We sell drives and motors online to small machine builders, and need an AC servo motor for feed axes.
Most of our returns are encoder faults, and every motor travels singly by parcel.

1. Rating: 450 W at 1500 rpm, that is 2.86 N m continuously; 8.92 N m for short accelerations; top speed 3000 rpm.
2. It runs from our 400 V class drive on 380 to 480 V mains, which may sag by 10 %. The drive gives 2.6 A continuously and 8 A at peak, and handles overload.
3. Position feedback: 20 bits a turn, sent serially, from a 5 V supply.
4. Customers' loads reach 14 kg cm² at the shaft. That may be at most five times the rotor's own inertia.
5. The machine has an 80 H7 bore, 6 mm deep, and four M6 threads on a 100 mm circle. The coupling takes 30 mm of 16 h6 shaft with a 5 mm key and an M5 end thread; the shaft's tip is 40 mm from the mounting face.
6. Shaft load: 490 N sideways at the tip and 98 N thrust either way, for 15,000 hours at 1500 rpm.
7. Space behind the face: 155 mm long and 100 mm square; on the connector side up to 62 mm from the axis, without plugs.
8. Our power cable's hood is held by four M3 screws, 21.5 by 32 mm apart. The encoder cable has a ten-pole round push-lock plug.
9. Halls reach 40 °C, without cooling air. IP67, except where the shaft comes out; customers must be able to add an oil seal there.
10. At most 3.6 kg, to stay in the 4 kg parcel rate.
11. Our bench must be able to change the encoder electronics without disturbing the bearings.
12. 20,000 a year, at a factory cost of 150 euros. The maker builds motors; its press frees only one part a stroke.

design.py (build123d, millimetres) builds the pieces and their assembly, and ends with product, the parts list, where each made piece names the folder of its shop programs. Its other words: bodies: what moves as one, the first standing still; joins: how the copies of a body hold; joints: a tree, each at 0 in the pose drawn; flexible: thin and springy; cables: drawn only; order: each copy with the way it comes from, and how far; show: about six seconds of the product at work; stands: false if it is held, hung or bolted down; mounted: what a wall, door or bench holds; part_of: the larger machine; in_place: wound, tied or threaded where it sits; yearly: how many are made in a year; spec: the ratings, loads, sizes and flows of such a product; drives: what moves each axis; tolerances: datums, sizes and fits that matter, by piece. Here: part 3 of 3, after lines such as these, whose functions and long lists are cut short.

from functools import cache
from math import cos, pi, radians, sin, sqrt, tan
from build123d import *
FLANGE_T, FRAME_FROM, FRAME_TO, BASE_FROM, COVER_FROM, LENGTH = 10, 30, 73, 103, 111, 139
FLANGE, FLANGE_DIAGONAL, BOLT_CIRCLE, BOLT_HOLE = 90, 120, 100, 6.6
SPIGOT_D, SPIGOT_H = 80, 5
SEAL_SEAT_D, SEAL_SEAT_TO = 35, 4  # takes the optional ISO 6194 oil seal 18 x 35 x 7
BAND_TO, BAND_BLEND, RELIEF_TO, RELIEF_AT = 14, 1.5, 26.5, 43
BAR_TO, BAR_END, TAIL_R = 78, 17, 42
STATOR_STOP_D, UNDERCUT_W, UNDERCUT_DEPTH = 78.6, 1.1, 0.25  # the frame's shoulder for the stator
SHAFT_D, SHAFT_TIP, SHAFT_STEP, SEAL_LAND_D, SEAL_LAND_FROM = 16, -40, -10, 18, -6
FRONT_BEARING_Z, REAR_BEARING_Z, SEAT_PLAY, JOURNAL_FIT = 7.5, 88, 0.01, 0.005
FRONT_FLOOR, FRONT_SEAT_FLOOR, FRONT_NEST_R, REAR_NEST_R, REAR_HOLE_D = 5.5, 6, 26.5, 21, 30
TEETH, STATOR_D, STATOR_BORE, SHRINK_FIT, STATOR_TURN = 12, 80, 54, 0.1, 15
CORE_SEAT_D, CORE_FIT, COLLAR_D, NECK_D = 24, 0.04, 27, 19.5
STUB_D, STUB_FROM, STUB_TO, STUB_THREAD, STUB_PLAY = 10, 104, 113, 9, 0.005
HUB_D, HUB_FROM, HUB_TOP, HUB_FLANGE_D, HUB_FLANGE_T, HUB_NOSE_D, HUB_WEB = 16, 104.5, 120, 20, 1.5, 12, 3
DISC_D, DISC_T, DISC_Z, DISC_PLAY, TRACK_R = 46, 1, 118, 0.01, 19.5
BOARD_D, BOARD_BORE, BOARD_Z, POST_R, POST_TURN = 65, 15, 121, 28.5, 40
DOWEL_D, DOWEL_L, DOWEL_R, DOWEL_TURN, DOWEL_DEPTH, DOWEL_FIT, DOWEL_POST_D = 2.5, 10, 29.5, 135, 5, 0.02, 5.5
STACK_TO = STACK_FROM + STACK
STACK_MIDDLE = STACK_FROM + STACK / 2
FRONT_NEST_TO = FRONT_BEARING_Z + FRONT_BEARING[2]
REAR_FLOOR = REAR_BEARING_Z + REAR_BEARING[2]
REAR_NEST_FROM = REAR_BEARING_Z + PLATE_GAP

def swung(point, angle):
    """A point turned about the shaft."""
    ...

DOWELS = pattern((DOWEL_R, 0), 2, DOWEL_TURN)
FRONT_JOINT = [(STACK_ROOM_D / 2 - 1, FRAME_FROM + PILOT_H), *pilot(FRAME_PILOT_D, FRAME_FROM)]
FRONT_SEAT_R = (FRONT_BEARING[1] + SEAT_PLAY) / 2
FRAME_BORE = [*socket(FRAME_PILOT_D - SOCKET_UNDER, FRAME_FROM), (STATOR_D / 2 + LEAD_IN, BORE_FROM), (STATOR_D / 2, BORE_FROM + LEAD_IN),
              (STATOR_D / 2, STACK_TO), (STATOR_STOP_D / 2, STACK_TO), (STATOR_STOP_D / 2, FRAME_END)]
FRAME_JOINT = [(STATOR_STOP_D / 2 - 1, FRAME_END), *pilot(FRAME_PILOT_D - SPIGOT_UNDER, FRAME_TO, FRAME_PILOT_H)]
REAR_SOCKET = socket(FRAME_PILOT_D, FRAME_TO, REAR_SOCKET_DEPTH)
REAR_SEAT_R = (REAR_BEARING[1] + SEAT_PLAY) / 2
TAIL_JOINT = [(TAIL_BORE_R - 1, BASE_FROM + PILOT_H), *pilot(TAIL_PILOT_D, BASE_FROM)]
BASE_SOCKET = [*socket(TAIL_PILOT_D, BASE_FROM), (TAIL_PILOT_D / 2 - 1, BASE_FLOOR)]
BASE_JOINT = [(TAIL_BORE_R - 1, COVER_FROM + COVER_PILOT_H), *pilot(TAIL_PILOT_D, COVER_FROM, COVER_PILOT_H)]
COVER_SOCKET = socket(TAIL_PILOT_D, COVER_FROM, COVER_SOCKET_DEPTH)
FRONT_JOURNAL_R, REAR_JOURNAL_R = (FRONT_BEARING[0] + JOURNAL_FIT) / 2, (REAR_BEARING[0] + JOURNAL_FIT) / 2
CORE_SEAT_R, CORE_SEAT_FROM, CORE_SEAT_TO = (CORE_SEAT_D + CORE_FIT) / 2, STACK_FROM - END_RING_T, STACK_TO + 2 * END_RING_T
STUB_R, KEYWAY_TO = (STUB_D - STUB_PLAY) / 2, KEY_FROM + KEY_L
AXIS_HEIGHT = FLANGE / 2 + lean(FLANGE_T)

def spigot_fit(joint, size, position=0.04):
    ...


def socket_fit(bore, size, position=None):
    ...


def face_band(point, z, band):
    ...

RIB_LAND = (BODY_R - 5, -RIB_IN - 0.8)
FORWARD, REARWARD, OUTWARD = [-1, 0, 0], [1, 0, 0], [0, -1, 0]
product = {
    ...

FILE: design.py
    # Both bearing seats are drawn 0.01 over size, which makes them G6, and both journals 0.005, which makes them k5.
    # The lengths that set the encoder's gap add up to 0.15 each way, and those that set the wave washer's room to 0.2.
    "tolerances": {
        "Front bracket": {"datums": [[SPIGOT_D / 2 + 2, 0, 0], [SPIGOT_D / 2, 0, -SPIGOT_H / 2]], "features": [
            {"at": [SPIGOT_D / 2, 0, -SPIGOT_H / 2], "size": "h7", "ra": 1.6},
            {"at": [FRONT_SEAT_R, 0, BAND_TO], "size": "H6", "position": 0.04, "ra": 0.8},
            {"at": [SEAL_SEAT_D / 2, 0, 0], "size": "H8", "ra": 1.6},
            spigot_fit(FRONT_JOINT, "h7"), face_band(RIB_LAND, FRAME_FROM, 0.03), face_band((FRONT_SEAT_R - 2, 0), FRONT_SEAT_FLOOR, 0.03)]},
        "Frame": {"datums": [[*RIB_LAND, FRAME_FROM], [STATOR_D / 2, 0, STACK_MIDDLE]], "features": [
            {"at": [STATOR_D / 2, 0, STACK_MIDDLE], "size": [-0.03, 0], "ra": 1.6},
            socket_fit(FRAME_BORE, "H7", 0.03), spigot_fit(FRAME_JOINT, "h7"), face_band(RIB_LAND, FRAME_TO, 0.05), face_band((STATOR_STOP_D / 2 + 0.3, 0), STACK_TO, 0.1)]},
        "Rear bracket": {"datums": [[*RIB_LAND, FRAME_TO], socket_fit(REAR_SOCKET, "H7")["at"]], "features": [
            socket_fit(REAR_SOCKET, "H7"), {"at": [REAR_SEAT_R, 0, REAR_FLOOR - 5], "size": "H6", "position": 0.02, "ra": 0.8}, spigot_fit(TAIL_JOINT, "h7"),
            face_band((REAR_SEAT_R - 1.2, 0), REAR_FLOOR, 0.03), face_band((REAR_NEST_R - 1, 0), REAR_NEST_FROM, 0.03), face_band((TAIL_R - 2, 0), BASE_FROM, 0.03)]},
        "Encoder base": {"datums": [[TAIL_R - 2, 0, BASE_FROM], socket_fit(BASE_SOCKET, "H7")["at"]], "features": [
            socket_fit(BASE_SOCKET, "H7"), spigot_fit(BASE_JOINT, "h8", 0.1), face_band(swung((POST_R + 2.2, 0), POST_TURN), BOARD_Z, 0.03),
            *[{"at": [x, y, BOARD_Z - DOWEL_DEPTH / 2], "size": "H7", "position": 0.06} for x, y in DOWELS]]},
        "Encoder cover": {"features": [socket_fit(COVER_SOCKET, "H8")]},
        "Encoder hub": {"datums": [[STUB_D / 2 - 1, 0, STUB_TO], [STUB_D / 2, 0, STUB_TO - 4]], "features": [
            {"at": [STUB_D / 2, 0, STUB_TO - 4], "size": "H6", "ra": 0.8},
            {"at": [HUB_NOSE_D / 2, 0, DISC_Z + DISC_T / 2], "size": "h6", "position": 0.02, "ra": 0.8}, face_band((HUB_FLANGE_D / 2 - 1, 0), DISC_Z, 0.03)]},
        "Shaft": {"datums": [[-NECK_D / 2 + 1, 0, REAR_BEARING_Z], [-REAR_JOURNAL_R, 0, REAR_FLOOR - 2]], "features": [
            {"at": [-SHAFT_D / 2, 0, KEYWAY_TO], "size": "h6", "position": 0.02, "ra": 0.8},
            {"at": [-FRONT_JOURNAL_R, 0, BAND_TO], "size": "js5", "position": 0.01, "ra": 0.4},
            {"at": [-CORE_SEAT_R, 0, STACK_MIDDLE], "size": "js6", "position": 0.02, "ra": 0.8},
            {"at": [-REAR_JOURNAL_R, 0, REAR_FLOOR - 2], "size": "js5", "ra": 0.4},
            {"at": [-STUB_R, 0, STUB_TO - 4], "size": "js5", "position": 0.01, "ra": 0.4},
            face_band((-COLLAR_D / 2 + 1.5, 0), FRONT_NEST_TO, 0.05), face_band((-STUB_R + 1.2, 0), STUB_TO, 0.03)]},
    },
    "show": [{"move": {"shaft": 90}, "seconds": 0.8}, {"move": {"shaft": -90}, "seconds": 1}, {"move": {"shaft": 1080}, "seconds": 3, "steady": True},
             {"move": {"shaft": 720}, "seconds": 1.2}],
    "stands": False,
    "mounted": ["Front bracket-1"],
    "part_of": "machine axis",
    "spec": {
        "size": [LENGTH - SHAFT_TIP, None, FLANGE], "grams": 3200, "volts": 400, "watts": 450, "rpm": 3000,
        "ip": 67,  # but for the shaft's passage, which has no oil seal
        "celsius": [-20, 90],  # from the cold of a store to the frame's heat at rated load
        "ambient": 95,  # the air round the encoder board at rated load in a room of 40 C; the potted winding and its board reach about 115 C
        "mates": [["Front bracket-1", "PCD 100"], ["Shaft-1", "M5"]],
        "loads": [{"on": "Shaft-1", "newtons": 490, "way": [0, 0, -1], "at": [SHAFT_TIP, 0, AXIS_HEIGHT]},
                  {"on": "Shaft-1", "newtons": 98, "way": REARWARD, "at": [SHAFT_TIP, 0, AXIS_HEIGHT]},
                  {"joint": "shaft", "newton_metres": 8.92}],
    },
}
